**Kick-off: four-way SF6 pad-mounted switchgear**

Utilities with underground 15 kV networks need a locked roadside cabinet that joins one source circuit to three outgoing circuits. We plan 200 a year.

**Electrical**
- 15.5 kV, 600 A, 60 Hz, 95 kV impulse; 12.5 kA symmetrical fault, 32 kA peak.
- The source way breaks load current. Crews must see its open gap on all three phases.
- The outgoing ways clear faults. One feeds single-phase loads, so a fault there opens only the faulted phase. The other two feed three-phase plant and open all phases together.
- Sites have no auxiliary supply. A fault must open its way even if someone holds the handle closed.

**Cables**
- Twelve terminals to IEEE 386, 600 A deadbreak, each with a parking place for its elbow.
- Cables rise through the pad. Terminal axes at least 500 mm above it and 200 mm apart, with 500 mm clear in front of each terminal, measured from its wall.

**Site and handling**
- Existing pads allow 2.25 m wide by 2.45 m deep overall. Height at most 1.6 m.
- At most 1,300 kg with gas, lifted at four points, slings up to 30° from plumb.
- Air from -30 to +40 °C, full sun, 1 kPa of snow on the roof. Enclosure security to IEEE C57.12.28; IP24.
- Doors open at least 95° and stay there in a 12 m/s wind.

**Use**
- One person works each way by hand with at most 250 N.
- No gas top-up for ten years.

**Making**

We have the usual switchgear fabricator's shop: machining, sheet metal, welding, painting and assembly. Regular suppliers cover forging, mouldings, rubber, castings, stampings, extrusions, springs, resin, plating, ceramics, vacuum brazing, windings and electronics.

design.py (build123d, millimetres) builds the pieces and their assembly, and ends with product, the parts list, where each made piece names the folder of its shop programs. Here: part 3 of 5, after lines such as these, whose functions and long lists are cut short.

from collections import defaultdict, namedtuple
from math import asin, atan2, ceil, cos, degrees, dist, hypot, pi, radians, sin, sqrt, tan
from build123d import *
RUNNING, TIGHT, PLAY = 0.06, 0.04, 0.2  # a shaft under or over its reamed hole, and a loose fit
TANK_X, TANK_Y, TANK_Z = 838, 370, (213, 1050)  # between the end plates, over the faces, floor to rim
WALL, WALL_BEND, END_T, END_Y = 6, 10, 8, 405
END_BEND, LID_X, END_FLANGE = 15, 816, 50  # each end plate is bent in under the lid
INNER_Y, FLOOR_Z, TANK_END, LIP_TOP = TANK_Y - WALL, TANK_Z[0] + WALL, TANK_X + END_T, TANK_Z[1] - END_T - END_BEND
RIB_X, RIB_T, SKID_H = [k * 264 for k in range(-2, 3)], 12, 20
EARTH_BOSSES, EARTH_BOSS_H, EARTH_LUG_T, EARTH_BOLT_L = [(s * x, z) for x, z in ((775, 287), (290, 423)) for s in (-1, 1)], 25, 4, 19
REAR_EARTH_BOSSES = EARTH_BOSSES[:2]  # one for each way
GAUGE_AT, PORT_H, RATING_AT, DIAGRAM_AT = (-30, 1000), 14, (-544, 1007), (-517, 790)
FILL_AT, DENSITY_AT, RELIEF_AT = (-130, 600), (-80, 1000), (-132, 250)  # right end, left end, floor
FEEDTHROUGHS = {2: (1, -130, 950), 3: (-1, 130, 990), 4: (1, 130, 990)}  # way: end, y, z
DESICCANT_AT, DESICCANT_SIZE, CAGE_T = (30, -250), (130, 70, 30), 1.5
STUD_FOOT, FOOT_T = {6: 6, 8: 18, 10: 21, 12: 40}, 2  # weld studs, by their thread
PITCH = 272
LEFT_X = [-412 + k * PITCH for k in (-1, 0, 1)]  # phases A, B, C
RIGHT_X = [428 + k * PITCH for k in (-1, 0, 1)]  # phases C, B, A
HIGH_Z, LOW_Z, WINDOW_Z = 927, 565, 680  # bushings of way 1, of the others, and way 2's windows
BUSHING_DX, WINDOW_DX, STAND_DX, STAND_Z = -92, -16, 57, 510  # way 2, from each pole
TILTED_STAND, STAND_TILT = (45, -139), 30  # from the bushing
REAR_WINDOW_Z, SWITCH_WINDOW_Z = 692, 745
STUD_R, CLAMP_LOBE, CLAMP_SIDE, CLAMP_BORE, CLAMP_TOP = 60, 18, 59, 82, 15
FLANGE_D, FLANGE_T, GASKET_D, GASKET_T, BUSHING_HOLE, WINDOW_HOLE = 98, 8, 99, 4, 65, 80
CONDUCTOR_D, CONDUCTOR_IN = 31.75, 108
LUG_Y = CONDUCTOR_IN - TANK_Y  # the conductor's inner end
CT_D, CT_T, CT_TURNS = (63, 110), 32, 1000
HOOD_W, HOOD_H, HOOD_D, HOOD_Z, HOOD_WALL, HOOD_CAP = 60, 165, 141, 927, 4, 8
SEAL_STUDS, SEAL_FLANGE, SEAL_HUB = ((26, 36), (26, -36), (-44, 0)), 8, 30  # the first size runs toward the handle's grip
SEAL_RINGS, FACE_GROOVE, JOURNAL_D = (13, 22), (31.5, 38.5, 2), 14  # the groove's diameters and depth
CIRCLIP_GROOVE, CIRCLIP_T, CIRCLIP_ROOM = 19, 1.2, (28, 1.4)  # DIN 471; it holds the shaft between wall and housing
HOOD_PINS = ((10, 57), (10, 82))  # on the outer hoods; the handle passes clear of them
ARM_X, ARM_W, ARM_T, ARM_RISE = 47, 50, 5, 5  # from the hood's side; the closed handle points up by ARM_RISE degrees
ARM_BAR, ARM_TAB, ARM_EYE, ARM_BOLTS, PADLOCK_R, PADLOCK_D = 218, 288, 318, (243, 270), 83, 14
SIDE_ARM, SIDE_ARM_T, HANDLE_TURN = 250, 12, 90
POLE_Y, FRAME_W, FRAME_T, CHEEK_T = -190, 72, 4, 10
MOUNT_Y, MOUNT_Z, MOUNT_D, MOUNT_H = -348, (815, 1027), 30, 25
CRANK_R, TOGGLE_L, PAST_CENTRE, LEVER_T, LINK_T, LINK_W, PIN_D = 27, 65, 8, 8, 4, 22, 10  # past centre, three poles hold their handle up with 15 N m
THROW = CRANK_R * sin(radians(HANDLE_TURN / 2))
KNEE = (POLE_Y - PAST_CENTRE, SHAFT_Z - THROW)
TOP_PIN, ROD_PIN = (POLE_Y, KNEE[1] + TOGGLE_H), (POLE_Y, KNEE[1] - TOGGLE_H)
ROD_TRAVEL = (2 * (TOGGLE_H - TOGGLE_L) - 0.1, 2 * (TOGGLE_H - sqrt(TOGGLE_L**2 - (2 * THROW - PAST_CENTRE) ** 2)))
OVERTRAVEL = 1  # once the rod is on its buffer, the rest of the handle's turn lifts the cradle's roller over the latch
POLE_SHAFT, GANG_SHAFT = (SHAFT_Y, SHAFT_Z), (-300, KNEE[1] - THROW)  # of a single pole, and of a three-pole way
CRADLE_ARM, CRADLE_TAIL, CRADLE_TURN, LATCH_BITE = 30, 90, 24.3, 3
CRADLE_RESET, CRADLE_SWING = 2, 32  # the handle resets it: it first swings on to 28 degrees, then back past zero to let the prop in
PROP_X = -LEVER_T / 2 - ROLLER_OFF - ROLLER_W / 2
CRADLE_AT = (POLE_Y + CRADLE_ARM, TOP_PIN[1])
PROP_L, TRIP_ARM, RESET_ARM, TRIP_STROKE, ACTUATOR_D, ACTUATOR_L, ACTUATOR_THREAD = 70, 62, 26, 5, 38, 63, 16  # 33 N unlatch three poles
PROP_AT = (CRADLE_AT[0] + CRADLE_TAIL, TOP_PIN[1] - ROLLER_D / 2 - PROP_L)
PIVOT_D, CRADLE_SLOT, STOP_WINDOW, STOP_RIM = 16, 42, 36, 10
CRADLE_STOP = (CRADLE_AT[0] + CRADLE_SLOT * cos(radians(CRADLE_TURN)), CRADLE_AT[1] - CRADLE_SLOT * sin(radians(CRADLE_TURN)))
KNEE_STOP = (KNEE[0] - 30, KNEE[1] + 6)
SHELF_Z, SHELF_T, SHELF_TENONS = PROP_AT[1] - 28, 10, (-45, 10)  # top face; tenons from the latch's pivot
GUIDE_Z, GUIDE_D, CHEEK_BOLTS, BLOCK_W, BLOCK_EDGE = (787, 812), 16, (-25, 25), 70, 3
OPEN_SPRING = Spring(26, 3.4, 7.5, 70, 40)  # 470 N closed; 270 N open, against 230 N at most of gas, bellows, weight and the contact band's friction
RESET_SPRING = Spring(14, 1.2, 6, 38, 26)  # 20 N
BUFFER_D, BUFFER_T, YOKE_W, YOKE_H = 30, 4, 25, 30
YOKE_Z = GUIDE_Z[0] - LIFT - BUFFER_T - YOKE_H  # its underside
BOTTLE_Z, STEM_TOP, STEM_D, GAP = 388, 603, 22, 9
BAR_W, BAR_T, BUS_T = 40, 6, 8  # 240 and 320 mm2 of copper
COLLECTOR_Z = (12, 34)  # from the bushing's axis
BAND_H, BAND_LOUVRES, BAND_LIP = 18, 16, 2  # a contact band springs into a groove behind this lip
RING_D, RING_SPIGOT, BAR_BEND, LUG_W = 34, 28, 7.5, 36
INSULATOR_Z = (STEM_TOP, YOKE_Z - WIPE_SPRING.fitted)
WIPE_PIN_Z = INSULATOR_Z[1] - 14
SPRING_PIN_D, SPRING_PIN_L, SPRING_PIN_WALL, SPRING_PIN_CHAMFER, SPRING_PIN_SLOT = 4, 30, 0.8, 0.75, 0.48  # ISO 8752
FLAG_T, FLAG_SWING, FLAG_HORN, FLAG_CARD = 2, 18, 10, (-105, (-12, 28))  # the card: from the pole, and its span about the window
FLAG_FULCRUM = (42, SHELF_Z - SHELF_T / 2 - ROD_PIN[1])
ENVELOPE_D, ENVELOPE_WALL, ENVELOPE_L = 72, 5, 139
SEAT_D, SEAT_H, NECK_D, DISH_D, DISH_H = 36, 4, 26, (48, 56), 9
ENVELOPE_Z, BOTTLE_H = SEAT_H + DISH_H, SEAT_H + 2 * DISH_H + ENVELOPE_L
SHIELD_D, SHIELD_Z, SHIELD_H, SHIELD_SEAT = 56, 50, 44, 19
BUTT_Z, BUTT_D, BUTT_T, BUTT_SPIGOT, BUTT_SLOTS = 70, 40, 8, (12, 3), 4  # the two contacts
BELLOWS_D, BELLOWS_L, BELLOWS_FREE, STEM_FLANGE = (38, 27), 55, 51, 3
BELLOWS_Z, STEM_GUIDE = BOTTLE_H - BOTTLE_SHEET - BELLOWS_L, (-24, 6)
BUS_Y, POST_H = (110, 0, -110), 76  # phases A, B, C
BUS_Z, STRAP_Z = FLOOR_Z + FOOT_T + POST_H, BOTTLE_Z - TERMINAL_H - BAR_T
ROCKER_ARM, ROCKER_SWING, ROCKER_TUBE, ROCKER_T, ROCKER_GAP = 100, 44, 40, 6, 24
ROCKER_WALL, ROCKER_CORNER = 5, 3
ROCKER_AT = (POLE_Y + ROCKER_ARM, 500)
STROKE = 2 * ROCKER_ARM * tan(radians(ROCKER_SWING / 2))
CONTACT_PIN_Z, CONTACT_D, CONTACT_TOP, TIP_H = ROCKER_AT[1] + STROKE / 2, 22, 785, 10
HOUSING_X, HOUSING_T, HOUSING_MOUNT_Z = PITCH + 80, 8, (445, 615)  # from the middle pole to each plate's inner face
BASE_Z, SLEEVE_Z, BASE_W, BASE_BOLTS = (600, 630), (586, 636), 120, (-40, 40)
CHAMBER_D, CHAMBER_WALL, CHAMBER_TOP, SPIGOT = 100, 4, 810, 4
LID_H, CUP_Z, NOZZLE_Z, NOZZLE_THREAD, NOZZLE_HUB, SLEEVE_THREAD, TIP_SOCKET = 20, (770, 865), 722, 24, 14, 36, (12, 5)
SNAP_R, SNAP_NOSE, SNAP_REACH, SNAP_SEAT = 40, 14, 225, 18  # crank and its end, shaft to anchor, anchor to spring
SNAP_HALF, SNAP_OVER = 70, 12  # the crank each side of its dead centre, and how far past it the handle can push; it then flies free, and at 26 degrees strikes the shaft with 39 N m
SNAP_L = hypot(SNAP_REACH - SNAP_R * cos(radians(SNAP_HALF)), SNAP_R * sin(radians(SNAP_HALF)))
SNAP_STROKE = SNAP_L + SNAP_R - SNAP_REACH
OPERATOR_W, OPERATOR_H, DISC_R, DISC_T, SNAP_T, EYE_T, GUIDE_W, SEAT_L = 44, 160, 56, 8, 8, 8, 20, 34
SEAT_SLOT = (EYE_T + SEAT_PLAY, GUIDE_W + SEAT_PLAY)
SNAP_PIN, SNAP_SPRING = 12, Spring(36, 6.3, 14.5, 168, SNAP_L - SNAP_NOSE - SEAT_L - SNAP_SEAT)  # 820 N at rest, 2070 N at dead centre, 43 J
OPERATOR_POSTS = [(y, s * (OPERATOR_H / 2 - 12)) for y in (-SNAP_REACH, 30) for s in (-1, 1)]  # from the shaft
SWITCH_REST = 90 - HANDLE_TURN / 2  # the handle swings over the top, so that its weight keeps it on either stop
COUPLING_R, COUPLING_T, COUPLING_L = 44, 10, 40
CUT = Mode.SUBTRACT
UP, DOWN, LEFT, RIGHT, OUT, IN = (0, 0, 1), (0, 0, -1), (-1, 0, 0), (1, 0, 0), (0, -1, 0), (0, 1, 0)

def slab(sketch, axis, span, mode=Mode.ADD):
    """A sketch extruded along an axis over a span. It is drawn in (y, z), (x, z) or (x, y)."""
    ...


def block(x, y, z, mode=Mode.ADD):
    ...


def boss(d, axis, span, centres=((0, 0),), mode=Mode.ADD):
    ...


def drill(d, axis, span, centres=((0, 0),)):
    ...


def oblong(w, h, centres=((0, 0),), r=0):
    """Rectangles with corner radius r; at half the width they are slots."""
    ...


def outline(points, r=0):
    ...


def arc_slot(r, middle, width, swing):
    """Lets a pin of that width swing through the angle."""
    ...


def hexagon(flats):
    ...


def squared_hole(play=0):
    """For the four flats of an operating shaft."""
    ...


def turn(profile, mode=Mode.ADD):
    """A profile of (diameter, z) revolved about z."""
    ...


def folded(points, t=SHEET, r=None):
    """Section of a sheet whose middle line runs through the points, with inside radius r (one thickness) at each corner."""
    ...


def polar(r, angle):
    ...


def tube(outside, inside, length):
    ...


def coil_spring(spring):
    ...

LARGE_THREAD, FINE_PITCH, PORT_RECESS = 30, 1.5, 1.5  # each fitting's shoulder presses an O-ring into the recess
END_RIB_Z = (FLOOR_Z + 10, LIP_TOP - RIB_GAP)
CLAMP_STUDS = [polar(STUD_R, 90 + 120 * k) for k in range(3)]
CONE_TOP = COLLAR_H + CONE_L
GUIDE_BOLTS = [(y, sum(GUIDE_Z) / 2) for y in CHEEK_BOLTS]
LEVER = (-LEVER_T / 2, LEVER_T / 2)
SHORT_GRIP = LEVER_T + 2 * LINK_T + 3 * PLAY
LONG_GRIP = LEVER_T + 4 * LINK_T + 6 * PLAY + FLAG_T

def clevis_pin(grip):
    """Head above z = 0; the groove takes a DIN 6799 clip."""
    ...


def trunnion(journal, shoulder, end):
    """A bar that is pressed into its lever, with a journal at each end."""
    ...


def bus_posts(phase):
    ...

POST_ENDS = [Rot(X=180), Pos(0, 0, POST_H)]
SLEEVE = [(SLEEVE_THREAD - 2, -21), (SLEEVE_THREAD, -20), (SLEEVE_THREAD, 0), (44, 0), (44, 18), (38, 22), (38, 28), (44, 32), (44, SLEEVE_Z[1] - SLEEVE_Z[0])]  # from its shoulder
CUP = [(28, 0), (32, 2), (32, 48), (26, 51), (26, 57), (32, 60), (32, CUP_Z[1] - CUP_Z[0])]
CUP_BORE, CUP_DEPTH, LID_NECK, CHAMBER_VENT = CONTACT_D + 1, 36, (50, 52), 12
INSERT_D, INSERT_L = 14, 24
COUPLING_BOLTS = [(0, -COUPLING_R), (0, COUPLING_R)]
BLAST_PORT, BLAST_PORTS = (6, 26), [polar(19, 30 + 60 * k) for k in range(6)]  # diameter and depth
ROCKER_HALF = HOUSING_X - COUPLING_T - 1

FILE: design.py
def make_operator_post():
    return tube(14, 8.5, OPERATOR_W)


def slotted_disc(free):
    """The crank pin runs free through the slot, so that the spring alone throws the contacts."""
    with BuildPart() as disc:
        boss(2 * DISC_R, "x", (0, DISC_T))
        slab(arc_slot(SNAP_R, 180, SNAP_PIN + 2 * PLAY, free), "x", (0, DISC_T), CUT)
    return disc.part


def make_charging_disc():
    """Its tab swings between two of the operator's posts, which stop the handle."""
    y, z = OPERATOR_POSTS[-1]
    reach, half = hypot(y, z) + 6, degrees(atan2(z, y) - asin((7 + PLAY / 2) / hypot(y, z))) - HANDLE_TURN / 2
    with BuildPart() as disc:
        add(slotted_disc(HANDLE_TURN - 2 * SNAP_OVER))
        slab(outline([(0, 0), polar(reach, -half), polar(reach, half)]), "x", (0, DISC_T))
        slab(squared_hole(), "x", (0, DISC_T), CUT)
    return disc.part


def make_output_disc():
    with BuildPart() as disc:
        add(slotted_disc(2 * SNAP_HALF - ROCKER_SWING))
        drill(JOURNAL_D, "x", (0, DISC_T))
        drill(8, "x", (0, DISC_T), COUPLING_BOLTS)
    return disc.part


def make_spring_crank():
    with BuildPart() as arm:
        slab(oblong(SNAP_R + 2 * SNAP_NOSE, 2 * SNAP_NOSE, [(-SNAP_R / 2, 0)], SNAP_NOSE), "x", (0, SNAP_T))
        drill(JOURNAL_D, "x", (0, SNAP_T))
        drill(SNAP_PIN - TIGHT, "x", (0, SNAP_T), [(-SNAP_R, 0)])
    return arm.part


def make_crank_pin():
    return tube(SNAP_PIN, 0, 40)


def make_spring_guide():
    """About its anchor; the crank pin runs in the fork at its far end, which just clears the shaft."""
    span, tip = (-EYE_T / 2, EYE_T / 2), SNAP_REACH - JOURNAL_D / 2 - 1
    with BuildPart() as guide:
        slab(oblong(SNAP_SEAT + 17, 34, [((SNAP_SEAT - 17) / 2, 0)], 1), "x", span)
        slab(oblong(tip, GUIDE_W, [(tip / 2, 0)], 1), "x", span)
        slab(oblong(2 * SNAP_STROKE + 15, 13.2, [(SNAP_L, 0)], 6.6), "x", span, CUT)
        drill(PIVOT_D, "x", span)
    return guide.part


def make_spring_anchor():
    return trunnion(SNAP_PIN, OPERATOR_W / 2 - PLAY, OPERATOR_W / 2 + FRAME_T)


def make_spring_seat():
    """Slides on the guide and bears on the round ends of the cranks."""
    with BuildPart() as seat:
        boss(SNAP_SPRING.outside, "z", (0, 4))
        boss(25, "z", (0, SEAT_L))
        slab(oblong(*SEAT_SLOT), "z", (0, SEAT_L), CUT)
    return seat.part


def make_operator_spring():
    return coil_spring(SNAP_SPRING)


def make_coupling():
    with BuildPart() as coupling:
        slab(oblong(56, 2 * COUPLING_R + 24, r=12), "x", (0, COUPLING_T))
        slab(oblong(54, 54, r=6), "x", (COUPLING_T, COUPLING_L))
        slab(oblong(ROCKER_TUBE + PLAY, ROCKER_TUBE + PLAY, r=3), "x", (COUPLING_T, COUPLING_L), CUT)  # the shaft is potted in
        drill(JOURNAL_D + PLAY, "x", (0, COUPLING_T))
        drill(8.5, "x", (0, COUPLING_T), COUPLING_BOLTS)
    return coupling.part


def make_coupling_sleeve():
    return tube(14, 8.5, HOUSING_T + 2)


def make_rocker_shaft():
    span = (-ROCKER_HALF, ROCKER_HALF)
    with BuildPart() as shaft:
        slab(oblong(ROCKER_TUBE, ROCKER_TUBE, r=ROCKER_CORNER), "x", span)
        slab(oblong(ROCKER_TUBE - 2 * ROCKER_WALL, ROCKER_TUBE - 2 * ROCKER_WALL), "x", span, CUT)
        drill(5, "y", (-ROCKER_TUBE / 2, 0), [(k * PITCH, 0) for k in (-1, 0, 1)])
    return shaft.part


def make_bearing_plug():
    with BuildPart() as plug:
        slab(oblong(ROCKER_TUBE - 2 * ROCKER_WALL - PLAY, ROCKER_TUBE - 2 * ROCKER_WALL - PLAY, r=3), "x", (-20, 0))
        boss(44, "x", (0, COUPLING_T + 0.8))
        boss(JOURNAL_D - RUNNING, "x", (0, COUPLING_T + HOUSING_T + 3))
    return plug.part


def make_rocker_lever():
    span, far = (-ROCKER_T / 2, ROCKER_T / 2), hypot(ROCKER_ARM, STROKE / 2)
    with BuildPart() as lever:
        slab(outline([(32, -32), (32, 32), (-32, 32), (-far - 15, 11), (-far - 15, -11), (-32, -32)], 5), "x", span)
        slab(oblong(ROCKER_TUBE + 0.1, ROCKER_TUBE + 0.1, r=3), "x", span, CUT)
        slab(oblong(6.2, 16.2, [(-ROCKER_TUBE / 2, 0)]), "x", span, CUT)  # for the locator
        drill(4, "x", span, [(-ROCKER_TUBE / 2 - 2, s * 7) for s in (-1, 1)])  # corner reliefs
        slab(oblong(far - ROCKER_ARM + PIN_D + 2, PIN_D, [(-(far + ROCKER_ARM) / 2, 0)], PIN_D / 2), "x", span, CUT)
    return lever.part


def make_lever_locator():
    with BuildPart() as locator:
        slab(oblong(ROCKER_GAP + 2 * ROCKER_T + 12, 16), "y", (-3, 0))
        slab(oblong(ROCKER_GAP, 28), "y", (-3, 0))
        drill(5, "y", (-3, 0))
        drill(4, "y", (-3, 0), [(s * (ROCKER_GAP / 2 + 1), t * 9) for s in (-1, 1) for t in (-1, 1)])  # corner reliefs
    return locator.part


def make_locator_rivet():
    with BuildPart() as rivet:
        turn([(0, 2), (8, 2), (10, 0), (5 + 2 * TIGHT, 0), (5 + 2 * TIGHT, -12), (0, -12)])  # spread by its pin
    return rivet.part


def make_contact_pin():
    return clevis_pin(ROCKER_GAP + 2 * ROCKER_T + PLAY)


def make_switch_base():
    """A neck surrounds each contact sleeve. About the middle sleeve's shoulder."""
    (low, high), top = (z - SLEEVE_Z[0] for z in BASE_Z), SLEEVE[-1][1]
    outer, inner = CHAMBER_D + PLAY, CHAMBER_D - 2 * CHAMBER_WALL - PLAY
    with BuildPart() as neck:
        turn([(0, 0), (60, 0), (70, low), (70, high), (64, top), (0, top)])
    with BuildPart() as room:
        turn([(0, SLEEVE[0][1]), *SLEEVE, (0, top)])
        turn([(outer, high), (outer, high - SPIGOT), (inner, high - SPIGOT), (inner, high)])
    with BuildPart() as base:
        slab(oblong(2 * HOUSING_X, BASE_W, r=5), "z", (low, high))
        with GridLocations(PITCH, 0, 3, 1):
            add(neck.part)
            add(room.part, mode=CUT)
        for s in (-1, 1):
            drill(INSERT_D, "x", (s * HOUSING_X, s * (HOUSING_X - INSERT_L)), [(y, (low + high) / 2) for y in BASE_BOLTS])
    return base.part


def make_base_insert():
    with BuildPart() as insert:
        boss(INSERT_D, "z", (-INSERT_L, 0))
        drill(8, "z", (5 - INSERT_L, 0))
    return insert.part


def make_contact_sleeve():
    with BuildPart() as sleeve:
        turn([(CONTACT_D + 0.1, SLEEVE[0][1]), *SLEEVE, (CONTACT_D + 0.1, SLEEVE[-1][1])])
        drill(CONTACT_D + 2, "z", (SLEEVE[-1][1] - BAND_LIP - BAND_H, SLEEVE[-1][1] - BAND_LIP))
    return sleeve.part


def make_contact_band():
    """A thin strip whose edges lie in the groove and whose louvres bow in onto the rod."""
    inside = [(CONTACT_D + 1.6, 0), (CONTACT_D + 1.6, 3), (CONTACT_D - 0.4, 7)]
    inside += [(d, BAND_H - z) for d, z in reversed(inside)]
    with BuildPart() as band:
        turn(inside + [(d + 0.4, z) for d, z in reversed(inside)])
        with Locations((0, 0, BAND_H / 2)), PolarLocations(CONTACT_D / 2, BAND_LOUVRES):
            Box(4, 0.8, BAND_H - 4, mode=CUT)
        block((0, CONTACT_D), (-0.6, 0.6), (0, BAND_H), CUT)  # the strip's ends
    return band.part


def make_sleeve_nut():
    with BuildPart() as nut:
        slab(hexagon(46), "z", (0, 12))
        drill(SLEEVE_THREAD, "z", (0, 12))  # M36 x 1.5
    return nut.part


def make_puffer_chamber():
    length = CHAMBER_TOP - BASE_Z[1] + 2 * SPIGOT
    with BuildPart() as chamber:
        add(tube(CHAMBER_D, CHAMBER_D - 2 * CHAMBER_WALL, length))
        drill(CHAMBER_VENT, "y", (-CHAMBER_D, CHAMBER_D), [(0, length - 24)])  # the arc's hot gas leaves here
    return chamber.part


def make_chamber_lid():
    bore = CHAMBER_D - 2 * CHAMBER_WALL - PLAY
    with BuildPart() as lid:
        boss(CHAMBER_D + 14, "z", (0, LID_H))
        fillet(lid.edges().sort_by(Axis.Z)[-1], 5)
        turn([(0, LID_H), (LID_NECK[0] + 14, LID_H), LID_NECK, (0, LID_NECK[1])])
        turn([(bore, 0), (CHAMBER_D + PLAY, 0), (CHAMBER_D + PLAY, SPIGOT), (bore, SPIGOT)], CUT)
        turn([(d, z + CUP_Z[0] - CHAMBER_TOP) for d, z in [(0, 0), *CUP, (0, CUP[-1][1])]], CUT)
    return lid.part


def make_fixed_contact():
    """A socket with a contact band; its lip takes the arc."""
    top = CUP[-1][1]
    with BuildPart() as socket:
        turn([(0, 0), *CUP, (0, top)])
        drill(CUP_BORE, "z", (0, CUP_DEPTH))
        drill(CONTACT_D + 2, "z", (BAND_LIP, BAND_LIP + BAND_H))
        drill(12, "z", (top - 24, top))
    return socket.part


def make_moving_contact():
    """About its pin."""
    top, seat = CONTACT_TOP - CONTACT_PIN_Z, NOZZLE_Z - CONTACT_PIN_Z
    with BuildPart() as rod:
        turn([(0, -16), (CONTACT_D - 4, -16), (CONTACT_D, -13), (CONTACT_D, seat - 4), (28, seat - 4), (28, seat), (CONTACT_D, seat), (CONTACT_D, seat + 3),
              (NOZZLE_THREAD, seat + 4), (NOZZLE_THREAD, seat + NOZZLE_HUB - 1), (CONTACT_D, seat + NOZZLE_HUB), (CONTACT_D, top),
              (TIP_SOCKET[0] - PLAY, top), (TIP_SOCKET[0] - PLAY, top + TIP_SOCKET[1] - 0.1), (0, top + TIP_SOCKET[1] - 0.1)])  # M24 x 1.5 for the nozzle
        drill(PIN_D, "x", (-CONTACT_D / 2, CONTACT_D / 2))
    return rod.part


def make_arcing_tip():
    with BuildPart() as tip:
        boss(CONTACT_D, "z", (0, TIP_H))
        fillet(tip.edges().sort_by(Axis.Z)[-1], 6)
        drill(TIP_SOCKET[0], "z", (0, TIP_SOCKET[1]))
    return tip.part


def make_puffer_nozzle():
    """A piston: on opening, the gas under it blows through the ports and out round the contact's tip."""
    piston = CHAMBER_D - 2 * CHAMBER_WALL - 0.6
    with BuildPart() as nozzle:
        turn([(NOZZLE_THREAD, 0), (48, 0), (piston, 22), (piston, 30), (48, 44), (48, 58), (36, 58), (36, NOZZLE_HUB), (NOZZLE_THREAD, NOZZLE_HUB)])
        drill(BLAST_PORT[0], "z", (0, BLAST_PORT[1]), BLAST_PORTS)
    return nozzle.part


def make_switch_feeder():
    """From the bushing down onto the fixed contact. About that contact's top."""
    y, z = LUG_Y - POLE_Y, HIGH_Z - CUP_Z[1]
    with BuildPart() as bar:
        slab(folded([(y + BAR_T / 2, z + 18), (y + BAR_T / 2, BAR_T / 2), (18, BAR_T / 2)], BAR_T, BAR_BEND), "x", (-BAR_W / 2, BAR_W / 2))
        drill(13, "z", (0, BAR_T))
        drill(13, "y", (y, y + BAR_T), [(0, z)])
    return bar.part


def make_switch_dropper():
    """From the contact sleeve round the rod's path to the cross strap. About its foot."""
    top, mid = SLEEVE_Z[0] - STRAP_Z - BAR_T, BAR_T / 2
    with BuildPart() as bar:
        slab(folded([(30, top - mid), (-55, top - mid), (-55, mid), (20, mid)], BAR_T, BAR_BEND), "x", (-30, 30))
        drill(11, "z", (0, BAR_T))
        drill(36.5, "z", (top - BAR_T, top))
    return bar.part


# ---------------------------------------------------------------- Where each copy goes, on which body, and at which step

PLACES, BODIES = defaultdict(list), defaultdict(list, frame=[])
JOINS, JOINTS, STOPS, LOOPS, FOLLOWERS, SPRINGS, DRIVES, ORDER, HARNESSES, FILLS = ([] for _ in range(10))


def facing(point, z, x=None):
    """A place at the point with its own z, and x if given, along these ways."""
    return Location(Plane(point, x or (RIGHT if abs(z[0]) < 0.5 else IN), z))


def along(way, length):
    return tuple(length * w for w in way)


class Site:
    """A local frame in the product. What is put here rides on one body and is fitted in one list of steps."""

    def __init__(self, frame=Location(), body="frame", steps=ORDER):
        self.frame, self.body, self.steps = frame, body, steps

    def at(self, place=Location(), body=None):
        return Site(self.frame * place, body or self.body, self.steps)

    def point(self, p):
        return [round(v, 4) for v in (self.frame * Pos(*p)).position]

    def way(self, w):
        return [round(v, 6) for v in (self.frame * Pos(*w)).position - self.frame.position]

    def copy(self, piece, place=Location()):
        PLACES[piece].append(self.frame * place)
        name = f"{piece}-{len(PLACES[piece])}"
        BODIES[self.body].append(name)
        return name

    def step(self, names, way, travel):
        """The way it comes from: a direction, a list of straight moves from its place outward, or how it is formed in place."""
        if isinstance(way, str):
            self.steps.append({"put": names, "in_place": way})
        elif isinstance(way, list):
            self.steps.append({"put": names, "path": [self.way(move) for move in way]})
        else:
            self.steps.append({"put": names, "from": self.way(way), "travel": travel} if self.steps else {"put": names})

    def put_all(self, piece, places, way=UP, travel=40, **joins):
        """One step. Each keyword is a kind of join, with the copy or copies that it is made to."""
        names = [self.copy(piece, place) for place in places]
        self.step(names, way, travel)
        for kind, others in joins.items():
            JOINS.extend([name, other, kind] for name in names for other in ([others] if isinstance(others, str) else others))
        return names

    def put(self, piece, place=Location(), way=UP, travel=40, **joins):
        return self.put_all(piece, [place], way, travel, **joins)[0]

    def fix(self, piece, way, points, travel=30, reach=(), **joins):
        """Fasteners and round fittings, which stand out along the way they come from. `reach`: further moves to the open."""
        return self.put_all(piece, [facing(p, way) for p in points], [along(way, travel), *reach] if reach else way, travel, **joins)

    def bolt(self, bolt, nut, way, points, grip, reach=(), nut_reach=()):
        self.fix(bolt, way, points, grip + 25, reach)
        self.fix(nut, along(way, -1), [tuple(Vector(p) - Vector(way) * grip) for p in points], 25, reach or nut_reach)

    def aside(self):
        return Site(self.frame, self.body, [])

    def bring(self, name, group, way, travel=0):
        self.steps.append({"group": name, "steps": group.steps})
        self.step([f"@{name}"], way, travel)

    def joint(self, name, kind, at, axis, span=None, **more):
        """A joint on this site's body; gives the site of the body that it moves."""
        JOINTS.append({"name": name, "type": kind, "on": self.body, "moves": name, "at": self.point(at), "axis": self.way(axis), **({"range": span} if span else {}), **more})
        return self.at(body=name)

    def pin(self, first, second, at, axis=RIGHT, **more):
        LOOPS.append({"between": [first.body, second.body], "at": self.point(at), "axis": self.way(axis), **more})

    def spring(self, copy, first, start, second, end):
        SPRINGS.append({"copy": copy, "from": [first.body, self.point(start)], "to": [second.body, self.point(end)]})


def last(piece):
    return f"{piece}-{len(PLACES[piece])}"


def nearest(piece, point):
    gaps = [dist(tuple(place.position), point) for place in PLACES[piece]]
    return f"{piece}-{gaps.index(min(gaps)) + 1}"


def setting(joint):
    return next(entry for entry in JOINTS if entry["name"] == joint.body)


def follow(joint, *between, toward=0):
    """Sprung toward one end until the two copies touch, or else pushed both ways."""
    FOLLOWERS.append({"joint": joint.body, "between": list(between), **({"toward": toward} if toward else {"pushed": True})})


def stop(joint, at, *between):
    STOPS.append({"joint": joint.body, "at": at, "between": list(between)})


HALF_TURN, HOIST = Rot(Z=180), (0, 0, 850)  # out of the open tank
BUSHINGS = {1: [facing((x, -TANK_Y, HIGH_Z), OUT) for x in LEFT_X], 2: [facing((x + BUSHING_DX, -TANK_Y, LOW_Z), OUT) for x in RIGHT_X],
            3: [facing((x, TANK_Y, LOW_Z), IN) for x in LEFT_X], 4: [facing((x, TANK_Y, LOW_Z), IN) for x in RIGHT_X]}
WINDOWS = [[facing((x + WINDOW_DX, -TANK_Y, WINDOW_Z), OUT, LEFT) for x in RIGHT_X],
           [facing((x, TANK_Y, REAR_WINDOW_Z), IN, LEFT) for x in (LEFT_X[1], RIGHT_X[1])],
           [facing((-TANK_END, POLE_Y, SWITCH_WINDOW_Z), LEFT)]]  # front, back, left
HOOD_SEALS = [facing((x + HOOD_W / 2, *POLE_SHAFT), RIGHT, OUT) for x in RIGHT_X]
END_SEALS = {1: facing((-TANK_END, *ROCKER_AT), LEFT, (0, *polar(1, SWITCH_REST + ARM_RISE))),
             3: facing((-TANK_END, -GANG_SHAFT[0], GANG_SHAFT[1]), LEFT, OUT), 4: facing((TANK_END, -GANG_SHAFT[0], GANG_SHAFT[1]), RIGHT, OUT)}


def port_studs(wall):
    """Round the bushings and windows of the front (0), the back (1) or the left end (2)."""
    ports = (BUSHINGS[1] + BUSHINGS[2], BUSHINGS[3] + BUSHINGS[4], [])[wall] + WINDOWS[wall]
    return [port * Pos(*p) for port in ports for p in CLAMP_STUDS]

def weld_tank(site):
    """The open tank with all that is welded to it. Gives its front, back, left and right plates."""
    front = site.put("Tank front")
    back = site.put("Tank back", Pos(0, INNER_Y, 0), IN, weld=front)
    left = site.put("End plate left", Pos(-TANK_END, 0, 0), LEFT, weld=[front, back])
    right = site.put("End plate right", Pos(TANK_X, 0, 0), RIGHT, weld=[front, back])
    site.put_all("Floor rib", [Pos(x, 0, TANK_Z[0]) for x in RIB_X], DOWN, weld=front)
    site.fix("Weld stud M12x18", UP, [(x, y, FLOOR_Z) for phase, y in enumerate(BUS_Y) for x in bus_posts(phase)], weld=front)
    switch_mounts = [(LEFT_X[1] + s * (HOUSING_X - FRAME_W / 2), z) for s in (-1, 1) for z in HOUSING_MOUNT_Z]
    for wall, plate, poles, more in ((site, front, RIGHT_X, switch_mounts), (site.at(HALF_TURN), back, [-x for x in LEFT_X + RIGHT_X], [])):
        wall.put_all("Wall rib", [Pos(x, -INNER_Y, FLOOR_Z) for x in RIB_X], UP, 850, weld=sorted({plate, front}))
        wall.put_all("Mount block", [Pos(x, MOUNT_Y, z) for x, z in [(x, z) for x in poles for z in MOUNT_Z] + more], [(0, 60, 0), (0, 0, 650)], weld=plate)
    for end, plate in ((-1, left), (1, right)):
        site.put("End rib", Rot(Z=90 * end) * facing((0, -TANK_X, sum(END_RIB_Z) / 2), OUT), [(-end * END_FLANGE, 0, 0), HOIST], weld=plate)
    for x, seal in zip(RIGHT_X, HOOD_SEALS):
        hood = site.put("Shaft hood", Pos(x, -TANK_Y, HOOD_Z), OUT, weld=front)
        site.put("Hood cap", Pos(x, HOOD_CAP - HOOD_D - TANK_Y, HOOD_Z), OUT, weld=hood)
        site.fix("Blind bearing", LEFT, [(x - HOOD_W / 2, *POLE_SHAFT)], weld=hood)
        site.at(seal).fix("Weld stud M8x40", UP, [(*p, 0) for p in SEAL_STUDS], weld=hood)
        if x != RIGHT_X[1]:
            site.at(seal).fix("Stop pin", UP, [(*p, 0) for p in HOOD_PINS], weld=hood)
    for k, (plate, way) in enumerate(((front, OUT), (back, IN), (left, LEFT))):
        site.put_all("Weld stud M10x35", port_studs(k), way, weld=plate)
    for number, seal in END_SEALS.items():
        site.at(seal).fix("Weld stud M8x40", UP, [(*p, 0) for p in SEAL_STUDS], weld=right if number == 4 else left)
    tilted = Pos(TILTED_STAND[0], -TANK_Y, TILTED_STAND[1]) * Rot(Y=STAND_TILT)
    site.put_all("Parking stand", [Pos(x, 0, HIGH_Z) * tilted for x in LEFT_X] + [Pos(x + STAND_DX, -TANK_Y, STAND_Z) for x in RIGHT_X], OUT, weld=front)
    site.at(HALF_TURN).put_all("Parking stand", [Pos(-x, 0, LOW_Z) * tilted for x in LEFT_X + RIGHT_X], OUT, weld=back)
    for wall, plate, bosses in ((site, front, EARTH_BOSSES), (site.at(HALF_TURN), back, REAR_EARTH_BOSSES)):
        wall.fix("Earth boss", OUT, [(x, -TANK_Y, z) for x, z in bosses], weld=plate)
    site.fix("Gas port", OUT, [(GAUGE_AT[0], -TANK_Y, GAUGE_AT[1])], weld=front)
    site.fix("Large port", DOWN, [(*RELIEF_AT, TANK_Z[0])], weld=front)
    for end, plate, port in ((-1, left, DENSITY_AT), (1, right, FILL_AT)):
        site.fix("Gas port", (end, 0, 0), [(end * TANK_END, *port)], weld=plate)
        site.fix("Large port", (end, 0, 0), [(end * TANK_END, y, z) for e, y, z in FEEDTHROUGHS.values() if e == end], weld=plate)
    site.put("Desiccant cage", Pos(*DESICCANT_AT, FLOOR_Z), UP, 850, weld=front)
    return [front, back, left, right]


def clamp_port(port):
    port.put("Clamp ring", travel=CONE_TOP + 10)
    port.fix("Flange nut M10", UP, [(*p, CLAMP_TOP) for p in CLAMP_STUDS])


def fit_ports(site):
    for number, places in BUSHINGS.items():
        for k, port in enumerate(map(site.at, places), 1):
            port.put("Port gasket")
            casting = port.aside()
            casting.put("Bushing", travel=220, overmould=casting.put("Bushing conductor"))
            port.bring(f"bushing {number}.{k}", casting, UP, CONDUCTOR_IN + 40)
            clamp_port(port)
            if number > 1:
                ct = port.at(Pos(0, 0, -WALL - CT_T) * Rot(Z=180 * (number > 2))).aside()  # leads upward
                winding = ct.put("CT winding", way="wound", glue=ct.put("CT core"))  # wound on the taped core, and bonded by the resin
                ct.put("CT casting", way="poured", glue=[winding, "Tank front-1" if number == 2 else "Tank back-1"])
                site.bring(f"current transformer {number}.{k}", ct, [port.way((0, 0, -CONDUCTOR_IN - 10)), (0, 0, 560)])
    for port in map(site.at, sum(WINDOWS, [])):
        port.put("Port gasket")
        port.put("Window pane", Pos(0, 0, GASKET_T))
        clamp_port(port)


def fit_bus(site):
    deep = TANK_Z[1] - FLOOR_Z + 10
    for phase, y in enumerate(BUS_Y):
        posts = bus_posts(phase)
        for k, x in enumerate(posts, 1):
            casting = site.at(Pos(x, y, FLOOR_Z + FOOT_T)).aside()
            casting.put("Post insulator", travel=POST_H + 10, overmould=casting.put_all("Post insert", POST_ENDS))
            site.bring(f"post {'ABC'[phase]}{k}", casting, UP, deep)
        site.put(f"Bus bar {'ABC'[phase]}", Pos(0, y, BUS_Z), UP, deep)
        site.fix("Bus riser", UP, [(x, y, BUS_Z + BUS_T) for x in posts[:2]], deep)
        if posts[2:]:
            site.fix("Bar bolt M12x25", UP, [(x, y, BUS_Z + BUS_T) for x in posts[2:]])
    risers = [(x, y) for phase, y in enumerate(BUS_Y) for x in bus_posts(phase)[:2]]
    site.put_all("Cross strap", [Pos(x, 0, STRAP_Z) * Rot(Z=90) for x, y in risers], UP, deep)
    site.fix("Bar bolt M12x90", UP, [(*p, STRAP_Z + BAR_T) for p in risers], 100)


def braze_bottle(bottle, moving):
    """Stacked in a jig with foil in each joint, then pumped out and brazed shut in one heat."""
    over = Rot(X=180)
    stem = bottle.put("Fixed stem")
    foot = bottle.put("Bottle cap", Pos(0, 0, SEAT_H), travel=BUTT_Z, braze=stem)
    bottle.put("Arc shield", Pos(0, 0, SHIELD_Z), braze=stem)
    lower = bottle.put("Vacuum contact", Pos(0, 0, BUTT_Z), braze=stem)
    envelope = bottle.put("Bottle envelope", Pos(0, 0, ENVELOPE_Z), travel=ENVELOPE_L, braze=foot)
    upper = moving.put("Vacuum contact", Pos(0, 0, BUTT_Z) * over)
    moving.put("Moving stem", travel=ENVELOPE_L, braze=upper)
    head = bottle.aside()
    cap = head.put("Bottle cap", Pos(0, 0, BOTTLE_H) * over, braze=envelope)
    bellows = head.put("Bellows", Pos(0, 0, BELLOWS_Z), DOWN, braze=cap)  # its other end is brazed to the moving stem's flange
    head.put("Stem guide", Pos(0, 0, BOTTLE_H), braze=cap)
    bottle.bring(f"{moving.body} bellows", head, UP, ENVELOPE_L)
    bottle.spring(bellows, moving, (0, 0, BELLOWS_Z), bottle, (0, 0, BELLOWS_Z + BELLOWS_L))
    stop(moving, 0, upper, lower)
    FILLS.append({"in": envelope, "of": "vacuum", "litres": 0.3})


def build_pole(pole, name, rod, carrier):
    """Push rod, springs, insulator and bottle, on a collar or yoke that is there already."""
    axis = Pos(0, POLE_Y, 0)
    line, rod = pole.at(axis), pole.at(axis, rod.body)
    stem = line.joint(f"{name} contact", "slide", (0, 0, STEM_TOP), UP, [0, GAP + OVERTRAVEL])
    buffer = rod.put("Buffer", Pos(0, 0, YOKE_Z + YOKE_H), glue=carrier)
    guide = line.put("Guide block", Pos(0, 0, GUIDE_Z[0]))
    line.spring(line.put("Opening spring", Pos(0, 0, GUIDE_Z[1])), line, (0, 0, GUIDE_Z[1]), rod, (0, 0, GUIDE_Z[1] + OPEN_SPRING.fitted))
    push_rod = rod.put("Push rod", Pos(0, 0, ROD_PIN[1]), UP, 190)
    line.spring(rod.put("Contact spring", Pos(0, 0, INSULATOR_Z[1]), DOWN, 70), stem, (0, 0, INSULATOR_Z[1]), rod, (0, 0, YOKE_Z))
    insulator = stem.put("Drive insulator", Pos(0, 0, INSULATOR_Z[0]), DOWN)
    pin = stem.put("Wipe pin", facing((0, -SPRING_PIN_L / 2, WIPE_PIN_Z), OUT), OUT, press=insulator)
    collector = line.at(Pos(0, 0, LOW_Z)).aside()
    collector.put("Collector ring", way=DOWN, solder=collector.put("Offset collector" if "collar" in carrier else "Current collector"))  # silver braze, by torch
    collector.put("Contact band", Pos(0, 0, COLLECTOR_Z[1] - BAND_LIP - BAND_H), "opened")
    line.bring(f"{name} collector", collector, DOWN, 40)
    bottle = line.at(Pos(0, 0, BOTTLE_Z)).aside()
    braze_bottle(bottle, bottle.at(body=stem.body))
    line.bring(f"{name} bottle", bottle, DOWN, 70)
    follow(stem, pin, push_rod, toward=-1)
    return buffer, guide


def build_toggle(pole, name, handle, rod, shaft, opened):
    """Crank, drive link and toggle over the push rod, and the latched cradle that lets the pole trip whatever the handle does."""
    def place(start, end, x=0):
        return Pos(x, *start) * Rot(X=degrees(atan2(end[1] - start[1], end[0] - start[0])))

    def pin(body, piece, at, head, grip, **joins):
        body.fix(piece, RIGHT, [(head, *at)], 40, **joins)
        body.put("E-clip", facing((head - grip - 1.02, *at), RIGHT), OUT, 18)

    single = shaft == POLE_SHAFT
    crank_pin, inner = (shaft[0] - THROW, KNEE[1]), (LEVER_T + LINK_T) / 2 + PLAY
    outer, plunger_at, spring_at = inner + LINK_T + PLAY, (PROP_X, PROP_AT[0] - TRIP_ARM, SHELF_Z - SHELF_T), (PROP_X, PROP_AT[0] + RESET_ARM, SHELF_Z - 4)
    plunger = pole.joint(f"{name} trip", "slide", plunger_at, UP, [0, TRIP_STROKE])
    latch = pole.joint(f"{name} latch", "hinge", (0, *PROP_AT), LEFT, [0, 11])
    cradle = pole.joint(f"{name} cradle", "hinge", (0, *CRADLE_AT), LEFT, [-CRADLE_RESET, CRADLE_TURN], after={plunger.body: TRIP_STROKE, handle.body: 0},
                        holds_by="load")  # the latch holds it; unlatched, the opening spring swings it at any angle of the handle, up to 28 degrees
    crank = pole.at(body=handle.body)
    drive = crank.joint(f"{name} drive link", "hinge", (0, *crank_pin), RIGHT)
    lower = drive.joint(f"{name} lower toggle", "hinge", (0, *KNEE), RIGHT)
    upper = lower.joint(f"{name} upper toggle", "hinge", (0, *KNEE), RIGHT)
    pole.pin(upper, cradle, (0, *TOP_PIN))
    pole.pin(lower, rod, (0, *ROD_PIN))
    flag = rod.at(Pos(outer + LINK_T / 2 + PLAY, *ROD_PIN)).joint(f"{name} flag", "hinge", (FLAG_T / 2, 0, 0), LEFT)
    flag.pin(pole, flag, (FLAG_T / 2, *FLAG_FULCRUM), type="slot", along=pole.way(IN))  # the fork slides on the shelf

    plates = lower.put_all("Lower toggle link", [place(ROD_PIN, KNEE, s * outer) for s in (-1, 1)])
    flag.put("Position flag", way=RIGHT, travel=100)
    head = outer + LINK_T / 2 + FLAG_T + 1.5 * PLAY
    pin(lower, "Long pin", ROD_PIN, head, LONG_GRIP, press=plates)
    upper.put_all("Upper toggle link", [place(KNEE, TOP_PIN, s * inner) for s in (-1, 1)])
    coupler = drive.put("Long drive link" if single else "Short drive link", Pos(0, *crank_pin), OUT)
    pin(lower, "Long pin", KNEE, head, LONG_GRIP, press=plates)
    crank.put("Pole crank", place(shaft, crank_pin, LEVER_T + PLAY) * Rot(Y=0 if single else 180), RIGHT)
    pin(crank, "Short pin", crank_pin, 1.5 * LEVER_T + 2 * PLAY, SHORT_GRIP)
    pole.put("Trip shelf", Pos(0, PROP_AT[0], SHELF_Z), IN)
    reset = pole.put("Latch spring", Pos(*spring_at))
    prop = latch.put("Trip latch", Pos(PROP_X, *PROP_AT))
    latch.fix("Pivot bar", RIGHT, [(0, *PROP_AT)], 60, press=prop)
    tail = cradle.put("Cradle", Pos(0, *CRADLE_AT))
    pin(upper, "Short pin", TOP_PIN, SHORT_GRIP / 2, SHORT_GRIP)
    cradle.fix("Pivot bar", RIGHT, [(0, *CRADLE_AT)], 60, press=tail)
    cradle.bolt("Latch roller", "Flange nut M6", LEFT, [(LEVER[0], PROP_AT[0], CRADLE_AT[1])], LEVER_T)
    pole.spring(reset, pole, spring_at, latch, (*spring_at[:2], spring_at[2] + RESET_SPRING.fitted))
    actuator = [pole.copy("Trip actuator", Pos(*plunger_at)), plunger.copy("Trip plunger", Pos(*plunger_at))]
    pole.step(actuator, DOWN, 40)
    bar, back_stop = pole.fix("Pivot bar", RIGHT, [(0, *KNEE_STOP), (0, *CRADLE_STOP)], 60)
    stop(cradle, -CRADLE_RESET, tail, back_stop)
    stop(cradle, CRADLE_TURN, *opened)
    setting(handle).setdefault("after", {})[cradle.body] = 0  # it works the contacts while the cradle is latched; after a trip the same stroke resets the cradle
    setting(handle)["holds_by"] = "hand"  # past centre, the poles' springs hold it closed; short of it they throw it open
    follow(latch, prop, actuator[1], last("Latch roller"), toward=-1)
    DRIVES.append({"joint": plunger.body, "by": actuator, "rated": 45, "peak": 90, "speed": 500})
    return coupler, bar


def close_pole(pole):
    for side in (-1, 1):
        pole.put("Frame plate", Pos(side * (FRAME_W + FRAME_T) / 2 - FRAME_T / 2, POLE_Y, GUIDE_Z[0]), (side, 0, 0), 100)
    pole.put("Pole housing", Pos(0, POLE_Y, BOTTLE_Z), DOWN, GUIDE_Z[1] - STRAP_Z + 10, glue=last("Fixed stem"))
    for side in (-1, 1):
        pole.fix("Bar bolt M8x30", (side, 0, 0), [(side * (FRAME_W / 2 + FRAME_T + CHEEK_T), POLE_Y + y, z) for y, z in GUIDE_BOLTS])


def mount_pole(pole):
    for side in (-1, 1):
        pole.fix("Bolt M8x20", (side, 0, 0), [(side * (FRAME_W / 2 + FRAME_T), MOUNT_Y, z) for z in MOUNT_Z], 22)
    pole.fix("Bar bolt M10x30", DOWN, [(0, POLE_Y, STRAP_Z)], 35, [(80, 0, 0), (0, 35, 0), HOIST])


def fit_shaft(site, handle, seal, shaft, turned, travel, padlock=True):
    """The shaft with its two O-rings, the housing over it, and the plate for the padlock."""
    wall, moving = site.at(seal), handle.at(seal * Rot(Z=turned))
    moving.put(shaft, travel=travel)
    moving.put("Shaft circlip", Pos(0, 0, (CIRCLIP_ROOM[1] - CIRCLIP_T) / 2), "opened")
    moving.put_all("Shaft O-ring", [Pos(0, 0, z) for z in SEAL_RINGS], "opened")
    wall.put("Face O-ring", Pos(0, 0, 1), travel=70)
    wall.put("Seal housing", travel=70)
    wall.fix("Flange nut M8", UP, [(*p, SEAL_FLANGE) for p in SEAL_STUDS], 35)
    if padlock:
        wall.put("Padlock plate", Pos(0, 0, SEAL_FLANGE + 10) * Rot(X=180 * (turned > 0)), travel=55)
        wall.fix("Flange nut M8", UP, [(*p, SEAL_FLANGE + 12) for p in SEAL_STUDS[:2]])
    return moving.at(Pos(0, 0, ARM_X))


def fit_handle(hub, piece, t=ARM_T):
    hub.put(piece, travel=t + 15)
    hub.fix("Flange nut M10", UP, [(0, 0, t)], 15)


def fit_single_pole_way(site):
    """Way 2: each pole has its own mechanism and shaft, and the three handles are bolted into one."""
    handle = site.joint("way 2 handle", "hinge", (RIGHT_X[1], *POLE_SHAFT), RIGHT, [0, HANDLE_TURN])
    for phase, x in zip("CBA", RIGHT_X):
        name, pole = f"way 2{phase}", site.at(Pos(x, 0, 0))
        unit = pole.aside()
        rod = unit.joint(f"{name} push rod", "slide", (0, *ROD_PIN), UP, list(ROD_TRAVEL))
        opened = build_pole(unit, name, rod, rod.put("Stop collar", Pos(0, POLE_Y, YOKE_Z)))
        ends = build_toggle(unit, name, handle, rod, POLE_SHAFT, opened)
        close_pole(unit)
        pole.bring(name, unit, [(0, 0, 12), (0, 160, 0), HOIST])
        mount_pole(pole)
        pole.fix("Bar bolt M12x30", IN, [(BUSHING_DX, LUG_Y + BAR_T, LOW_Z)])
    for end in (0, HANDLE_TURN):
        stop(handle, end, *ends)
    hubs = [fit_shaft(site, handle, seal, "Pole shaft", -ARM_RISE, HOOD_W, padlock=k == 1) for k, seal in enumerate(HOOD_SEALS)]
    for hub, piece in zip(hubs, ("Left handle", "Middle handle", "Right handle")):
        fit_handle(hub, piece)
    hubs[1].bolt("Carriage bolt M8x25", "Flange nut M8", DOWN, [(x, 0, -ARM_T) for x in ARM_BOLTS], 3 * ARM_T)


def fit_three_pole_way(site, number, x):
    """Ways 3 and 4: one mechanism moves three bottles through a yoke, from a handle behind the side door."""
    name, middle = f"way {number}", site.at(Pos(x, 0, 0) * HALF_TURN)
    handle = middle.joint(f"{name} handle", "hinge", (0, *GANG_SHAFT), LEFT, [0, HANDLE_TURN])
    unit = middle.aside()
    rod = unit.joint(f"{name} yoke", "slide", (0, *ROD_PIN), UP, list(ROD_TRAVEL))
    yoke = rod.put("Yoke", Pos(0, POLE_Y, YOKE_Z))
    opened = build_pole(unit, f"{name}B", rod, yoke)
    ends = build_toggle(unit, name, handle, rod, GANG_SHAFT, opened)
    for end in (0, HANDLE_TURN):
        stop(handle, end, *ends)
    close_pole(unit)
    for side in (-1, 1):
        pole = unit.at(Pos(side * PITCH, 0, 0))
        build_pole(pole, name + ("C" if side * x > 0 else "A"), rod, yoke)
        close_pole(pole)
    middle.bring(name, unit, [(0, 2, 0), (0, 0, 700)])
    for side in (-1, 0, 1):
        mount_pole(middle.at(Pos(side * PITCH, 0, 0)))
    middle.fix("Bar bolt M12x30", IN, [(side * PITCH, LUG_Y + BAR_T, LOW_Z) for side in (-1, 0, 1)], 27.5, [(27, 0, 0), (0, -9, 0), (45, 0, 0), HOIST])
    turned = -ARM_RISE if x > 0 else ARM_RISE
    fit_handle(fit_shaft(site, site.at(body=handle.body), END_SEALS[number], "Gang shaft", turned, 490), "Side handle", SIDE_ARM_T)


def build_operator(unit, handle, rocker):
    """The over-centre spring on the housing's outside. The unit's origin is on the shaft, in the drive plate's outer face."""
    middle, crank_pin = -OPERATOR_W / 2, polar(SNAP_R, 180 - SNAP_HALF)
    lean, seat_y = degrees(asin(crank_pin[1] / SNAP_L)), SNAP_L - SNAP_NOSE - SEAT_L
    crank = unit.joint("way 1 spring crank", "hinge", (0, 0, 0), RIGHT, [0, 2 * SNAP_HALF], holds_by="hand")  # the handle pushes it, and its spring holds it at either end
    output = unit.at(Rot(X=-ROCKER_SWING / 2), rocker.body)
    sleeves = output.fix("Coupling sleeve", LEFT, [(HOUSING_T + 1, *p) for p in COUPLING_BOLTS])
    disc = output.put("Output disc", Pos(-1 - DISC_T, 0, 0), LEFT)
    output.fix("Bar bolt M8x30", RIGHT, [(HOUSING_T + 1 + COUPLING_T, *p) for p in COUPLING_BOLTS])
    arms = [crank.put("Spring crank", Pos(middle + EYE_T / 2 + 0.5, 0, 0) * Rot(X=-SNAP_HALF), LEFT)]
    guide = unit.at(Pos(middle, -SNAP_REACH, 0) * Rot(X=lean)).aside().joint("way 1 spring guide", "hinge", (0, 0, 0), LEFT, [-1, round(2 * lean) + 1])
    seat = guide.joint("way 1 spring seat", "slide", (0, seat_y, 0), OUT, [-1, round(SNAP_STROKE) + 1])
    bar = guide.put("Spring guide")
    guide.fix("Spring anchor", RIGHT, [(0, 0, 0)], OPERATOR_W, press=bar)
    guide.spring(guide.put("Operator spring", facing((0, SNAP_SEAT, 0), IN), IN, SNAP_L), guide, (0, SNAP_SEAT, 0), seat, (0, seat_y, 0))
    washer = seat.put("Spring seat", facing((0, seat_y, 0), IN), IN)
    unit.bring("spring strut", guide, LEFT, 50)  # the spring stays tied down until the shaft is in
    arms.append(crank.put("Spring crank", Pos(middle - EYE_T / 2 - 0.5 - SNAP_T, 0, 0) * Rot(X=-SNAP_HALF), LEFT))
    pin, = crank.fix("Crank pin", LEFT, [(middle + 20, *crank_pin)], 50, press=arms)
    charger = unit.at(body=handle.body).put("Charging disc", Pos(1 - OPERATOR_W, 0, 0) * Rot(X=-HANDLE_TURN / 2), LEFT)
    posts = unit.fix("Operator post", LEFT, [(0, *p) for p in OPERATOR_POSTS], 50)
    unit.put("Operator plate", Pos(-OPERATOR_W - FRAME_T, 0, 0), LEFT)
    unit.fix("Bar bolt M8x60", LEFT, [(-OPERATOR_W - FRAME_T, *p) for p in OPERATOR_POSTS], 65)
    follow(crank, pin, charger, disc)
    follow(guide, bar, pin)
    follow(seat, washer, arms[0], toward=-1)
    stop(handle, 0, charger, posts[-2])
    stop(handle, HANDLE_TURN, charger, posts[-1])
    return sleeves[0]


def fit_switch(site):
    """Way 1: the three-pole linear puffer."""
    switch, poles = site.at(Pos(LEFT_X[1], 0, 0)), [k * PITCH for k in (-1, 0, 1)]
    handle = switch.joint("way 1 handle", "hinge", (0, *ROCKER_AT), RIGHT, [0, HANDLE_TURN], holds_by="hand")  # let go, it falls back to a stop
    unit = switch.aside()
    rocker = unit.joint("way 1 shaft", "hinge", (0, *ROCKER_AT), RIGHT, [0, ROCKER_SWING], after={handle.body: HANDLE_TURN})  # the spring throws it, either way
    base_bolts = [(POLE_Y + y, sum(BASE_Z) / 2) for y in BASE_BOLTS]
    cast_in = [unit.copy("Contact sleeve", Pos(x, POLE_Y, SLEEVE_Z[0])) for x in poles]
    cast_in += [unit.copy("Base insert", facing((s * HOUSING_X, *p), (s, 0, 0))) for s in (-1, 1) for p in base_bolts]
    unit.step(cast_in, UP, 0)
    base = unit.put("Switch base", Pos(0, POLE_Y, SLEEVE_Z[0]), overmould=cast_in)
    contacts = []
    for phase, x in zip("ABC", poles):
        pole = unit.at(Pos(x, POLE_Y, 0))
        contact = pole.joint(f"way 1{phase} contact", "slide", (0, 0, CONTACT_PIN_Z), DOWN, [0, STROKE])
        pole.pin(rocker, contact, (0, 0, CONTACT_PIN_Z), type="slot", along=pole.way((0, *polar(1, 180 - ROCKER_SWING / 2))))
        pole.put("Switch dropper", Pos(0, 0, STRAP_Z + BAR_T), DOWN)
        pole.fix("Sleeve nut", DOWN, [(0, 0, SLEEVE_Z[0] - BAR_T)])
        pole.put("Contact band", Pos(0, 0, SLEEVE_Z[1] - BAND_LIP - BAND_H), "opened")
        rod = contact.aside()
        rod.put("Arcing tip", Pos(0, 0, CONTACT_TOP), solder=rod.put("Moving contact", Pos(0, 0, CONTACT_PIN_Z)))  # silver braze, by torch
        rod.put("Puffer nozzle", Pos(0, 0, NOZZLE_Z), UP, 80)
        pole.bring(f"moving contact {phase}", rod, UP, 120)
        chamber = pole.put("Puffer chamber", Pos(0, 0, BASE_Z[1] - SPIGOT), UP, 180, glue=base)
        head = pole.aside()
        head.put("Chamber lid", Pos(0, 0, CHAMBER_TOP), UP, 50, overmould=head.put("Fixed contact", Pos(0, 0, CUP_Z[0])), glue=chamber)
        head.put("Contact band", Pos(0, 0, CUP_Z[0] + BAND_LIP), "opened")
        pole.bring(f"fixed contact {phase}", head, UP, 50)
        contacts.append(contact)

    shaft = rocker.at(Pos(0, *ROCKER_AT) * Rot(X=-ROCKER_SWING / 2)).aside()
    square, apart = shaft.put("Rocker shaft"), (ROCKER_GAP + ROCKER_T) / 2
    for x in poles:
        shaft.put("Rocker lever", Pos(x - apart, 0, 0), RIGHT, HOUSING_X - x + 20)
        locator = shaft.put("Lever locator", Pos(x, -ROCKER_TUBE / 2, 0), RIGHT, HOUSING_X - x + 20)
        shaft.fix("Locator rivet", OUT, [(x, -ROCKER_TUBE / 2 - 3, 0)], press=[square, locator])  # its legs spread inside the tube
        shaft.put("Rocker lever", Pos(x + apart, 0, 0), RIGHT, HOUSING_X - x)
    shaft.put("Coupling", Pos(1 - HOUSING_X, 0, 0), LEFT, glue=square)
    shaft.put("Bearing plug", Pos(ROCKER_HALF, 0, 0), RIGHT, glue=square)
    unit.bring("switch shaft", shaft, IN, 150)
    for contact in contacts:
        grip = ROCKER_GAP / 2 + ROCKER_T + PLAY / 2
        contact.fix("Contact pin", RIGHT, [(grip, 0, CONTACT_PIN_Z)], 42)
        contact.put("E-clip", facing((-grip - 1.02, 0, CONTACT_PIN_Z), RIGHT), OUT, 18)
    unit.put("Switch end plate", Pos(HOUSING_X, *ROCKER_AT), RIGHT)
    plate = unit.put("Switch drive plate", Pos(-HOUSING_X - HOUSING_T, *ROCKER_AT), LEFT)
    for s in (-1, 1):
        unit.fix("Bolt M8x20", (s, 0, 0), [(s * (HOUSING_X + HOUSING_T), *p) for p in base_bolts])
    sleeve = build_operator(unit.at(Pos(-HOUSING_X - HOUSING_T, *ROCKER_AT)), handle, rocker)
    for end in (0, ROCKER_SWING):
        stop(rocker, end, sleeve, plate)

    switch.bring("switch", unit, [(0, 0, 400), (34, 0, 0), (0, 0, 300)])  # its operator goes in under the end plate's flange
    for s in (-1, 1):
        switch.fix("Bolt M8x20", (s, 0, 0), [(s * (HOUSING_X + HOUSING_T), MOUNT_Y, z) for z in HOUSING_MOUNT_Z], 22, [(0, 0, 300), (-s * 20, 0, 0), HOIST])
    switch.bolt("Bar bolt M10x30", "Flange nut M10", DOWN, [(x, POLE_Y, STRAP_Z) for x in poles], 2 * BAR_T, [(55, 0, 0), (0, -95, 0), HOIST])
    switch.put_all("Switch feeder", [Pos(x, POLE_Y, CUP_Z[1]) for x in poles], UP, 210)
    switch.fix("Bar bolt M12x25", UP, [(x, POLE_Y, CUP_Z[1] + BAR_T) for x in poles])
    switch.fix("Bar bolt M12x30", IN, [(x, LUG_Y + BAR_T, HIGH_Z) for x in poles])
    fit_handle(fit_shaft(site, site.at(body=handle.body), END_SEALS[1], "Switch shaft", ARM_RISE, 100), "Side handle", SIDE_ARM_T)


def screw_in(site, piece, ring, way, port):
    """A fitting in its welded port, over an O-ring."""
    site.fix(ring, way, [Vector(port) + along(way, PORT_H - PORT_RECESS / 2)])
    return site.fix(piece, way, [Vector(port) + along(way, PORT_H)])[0]
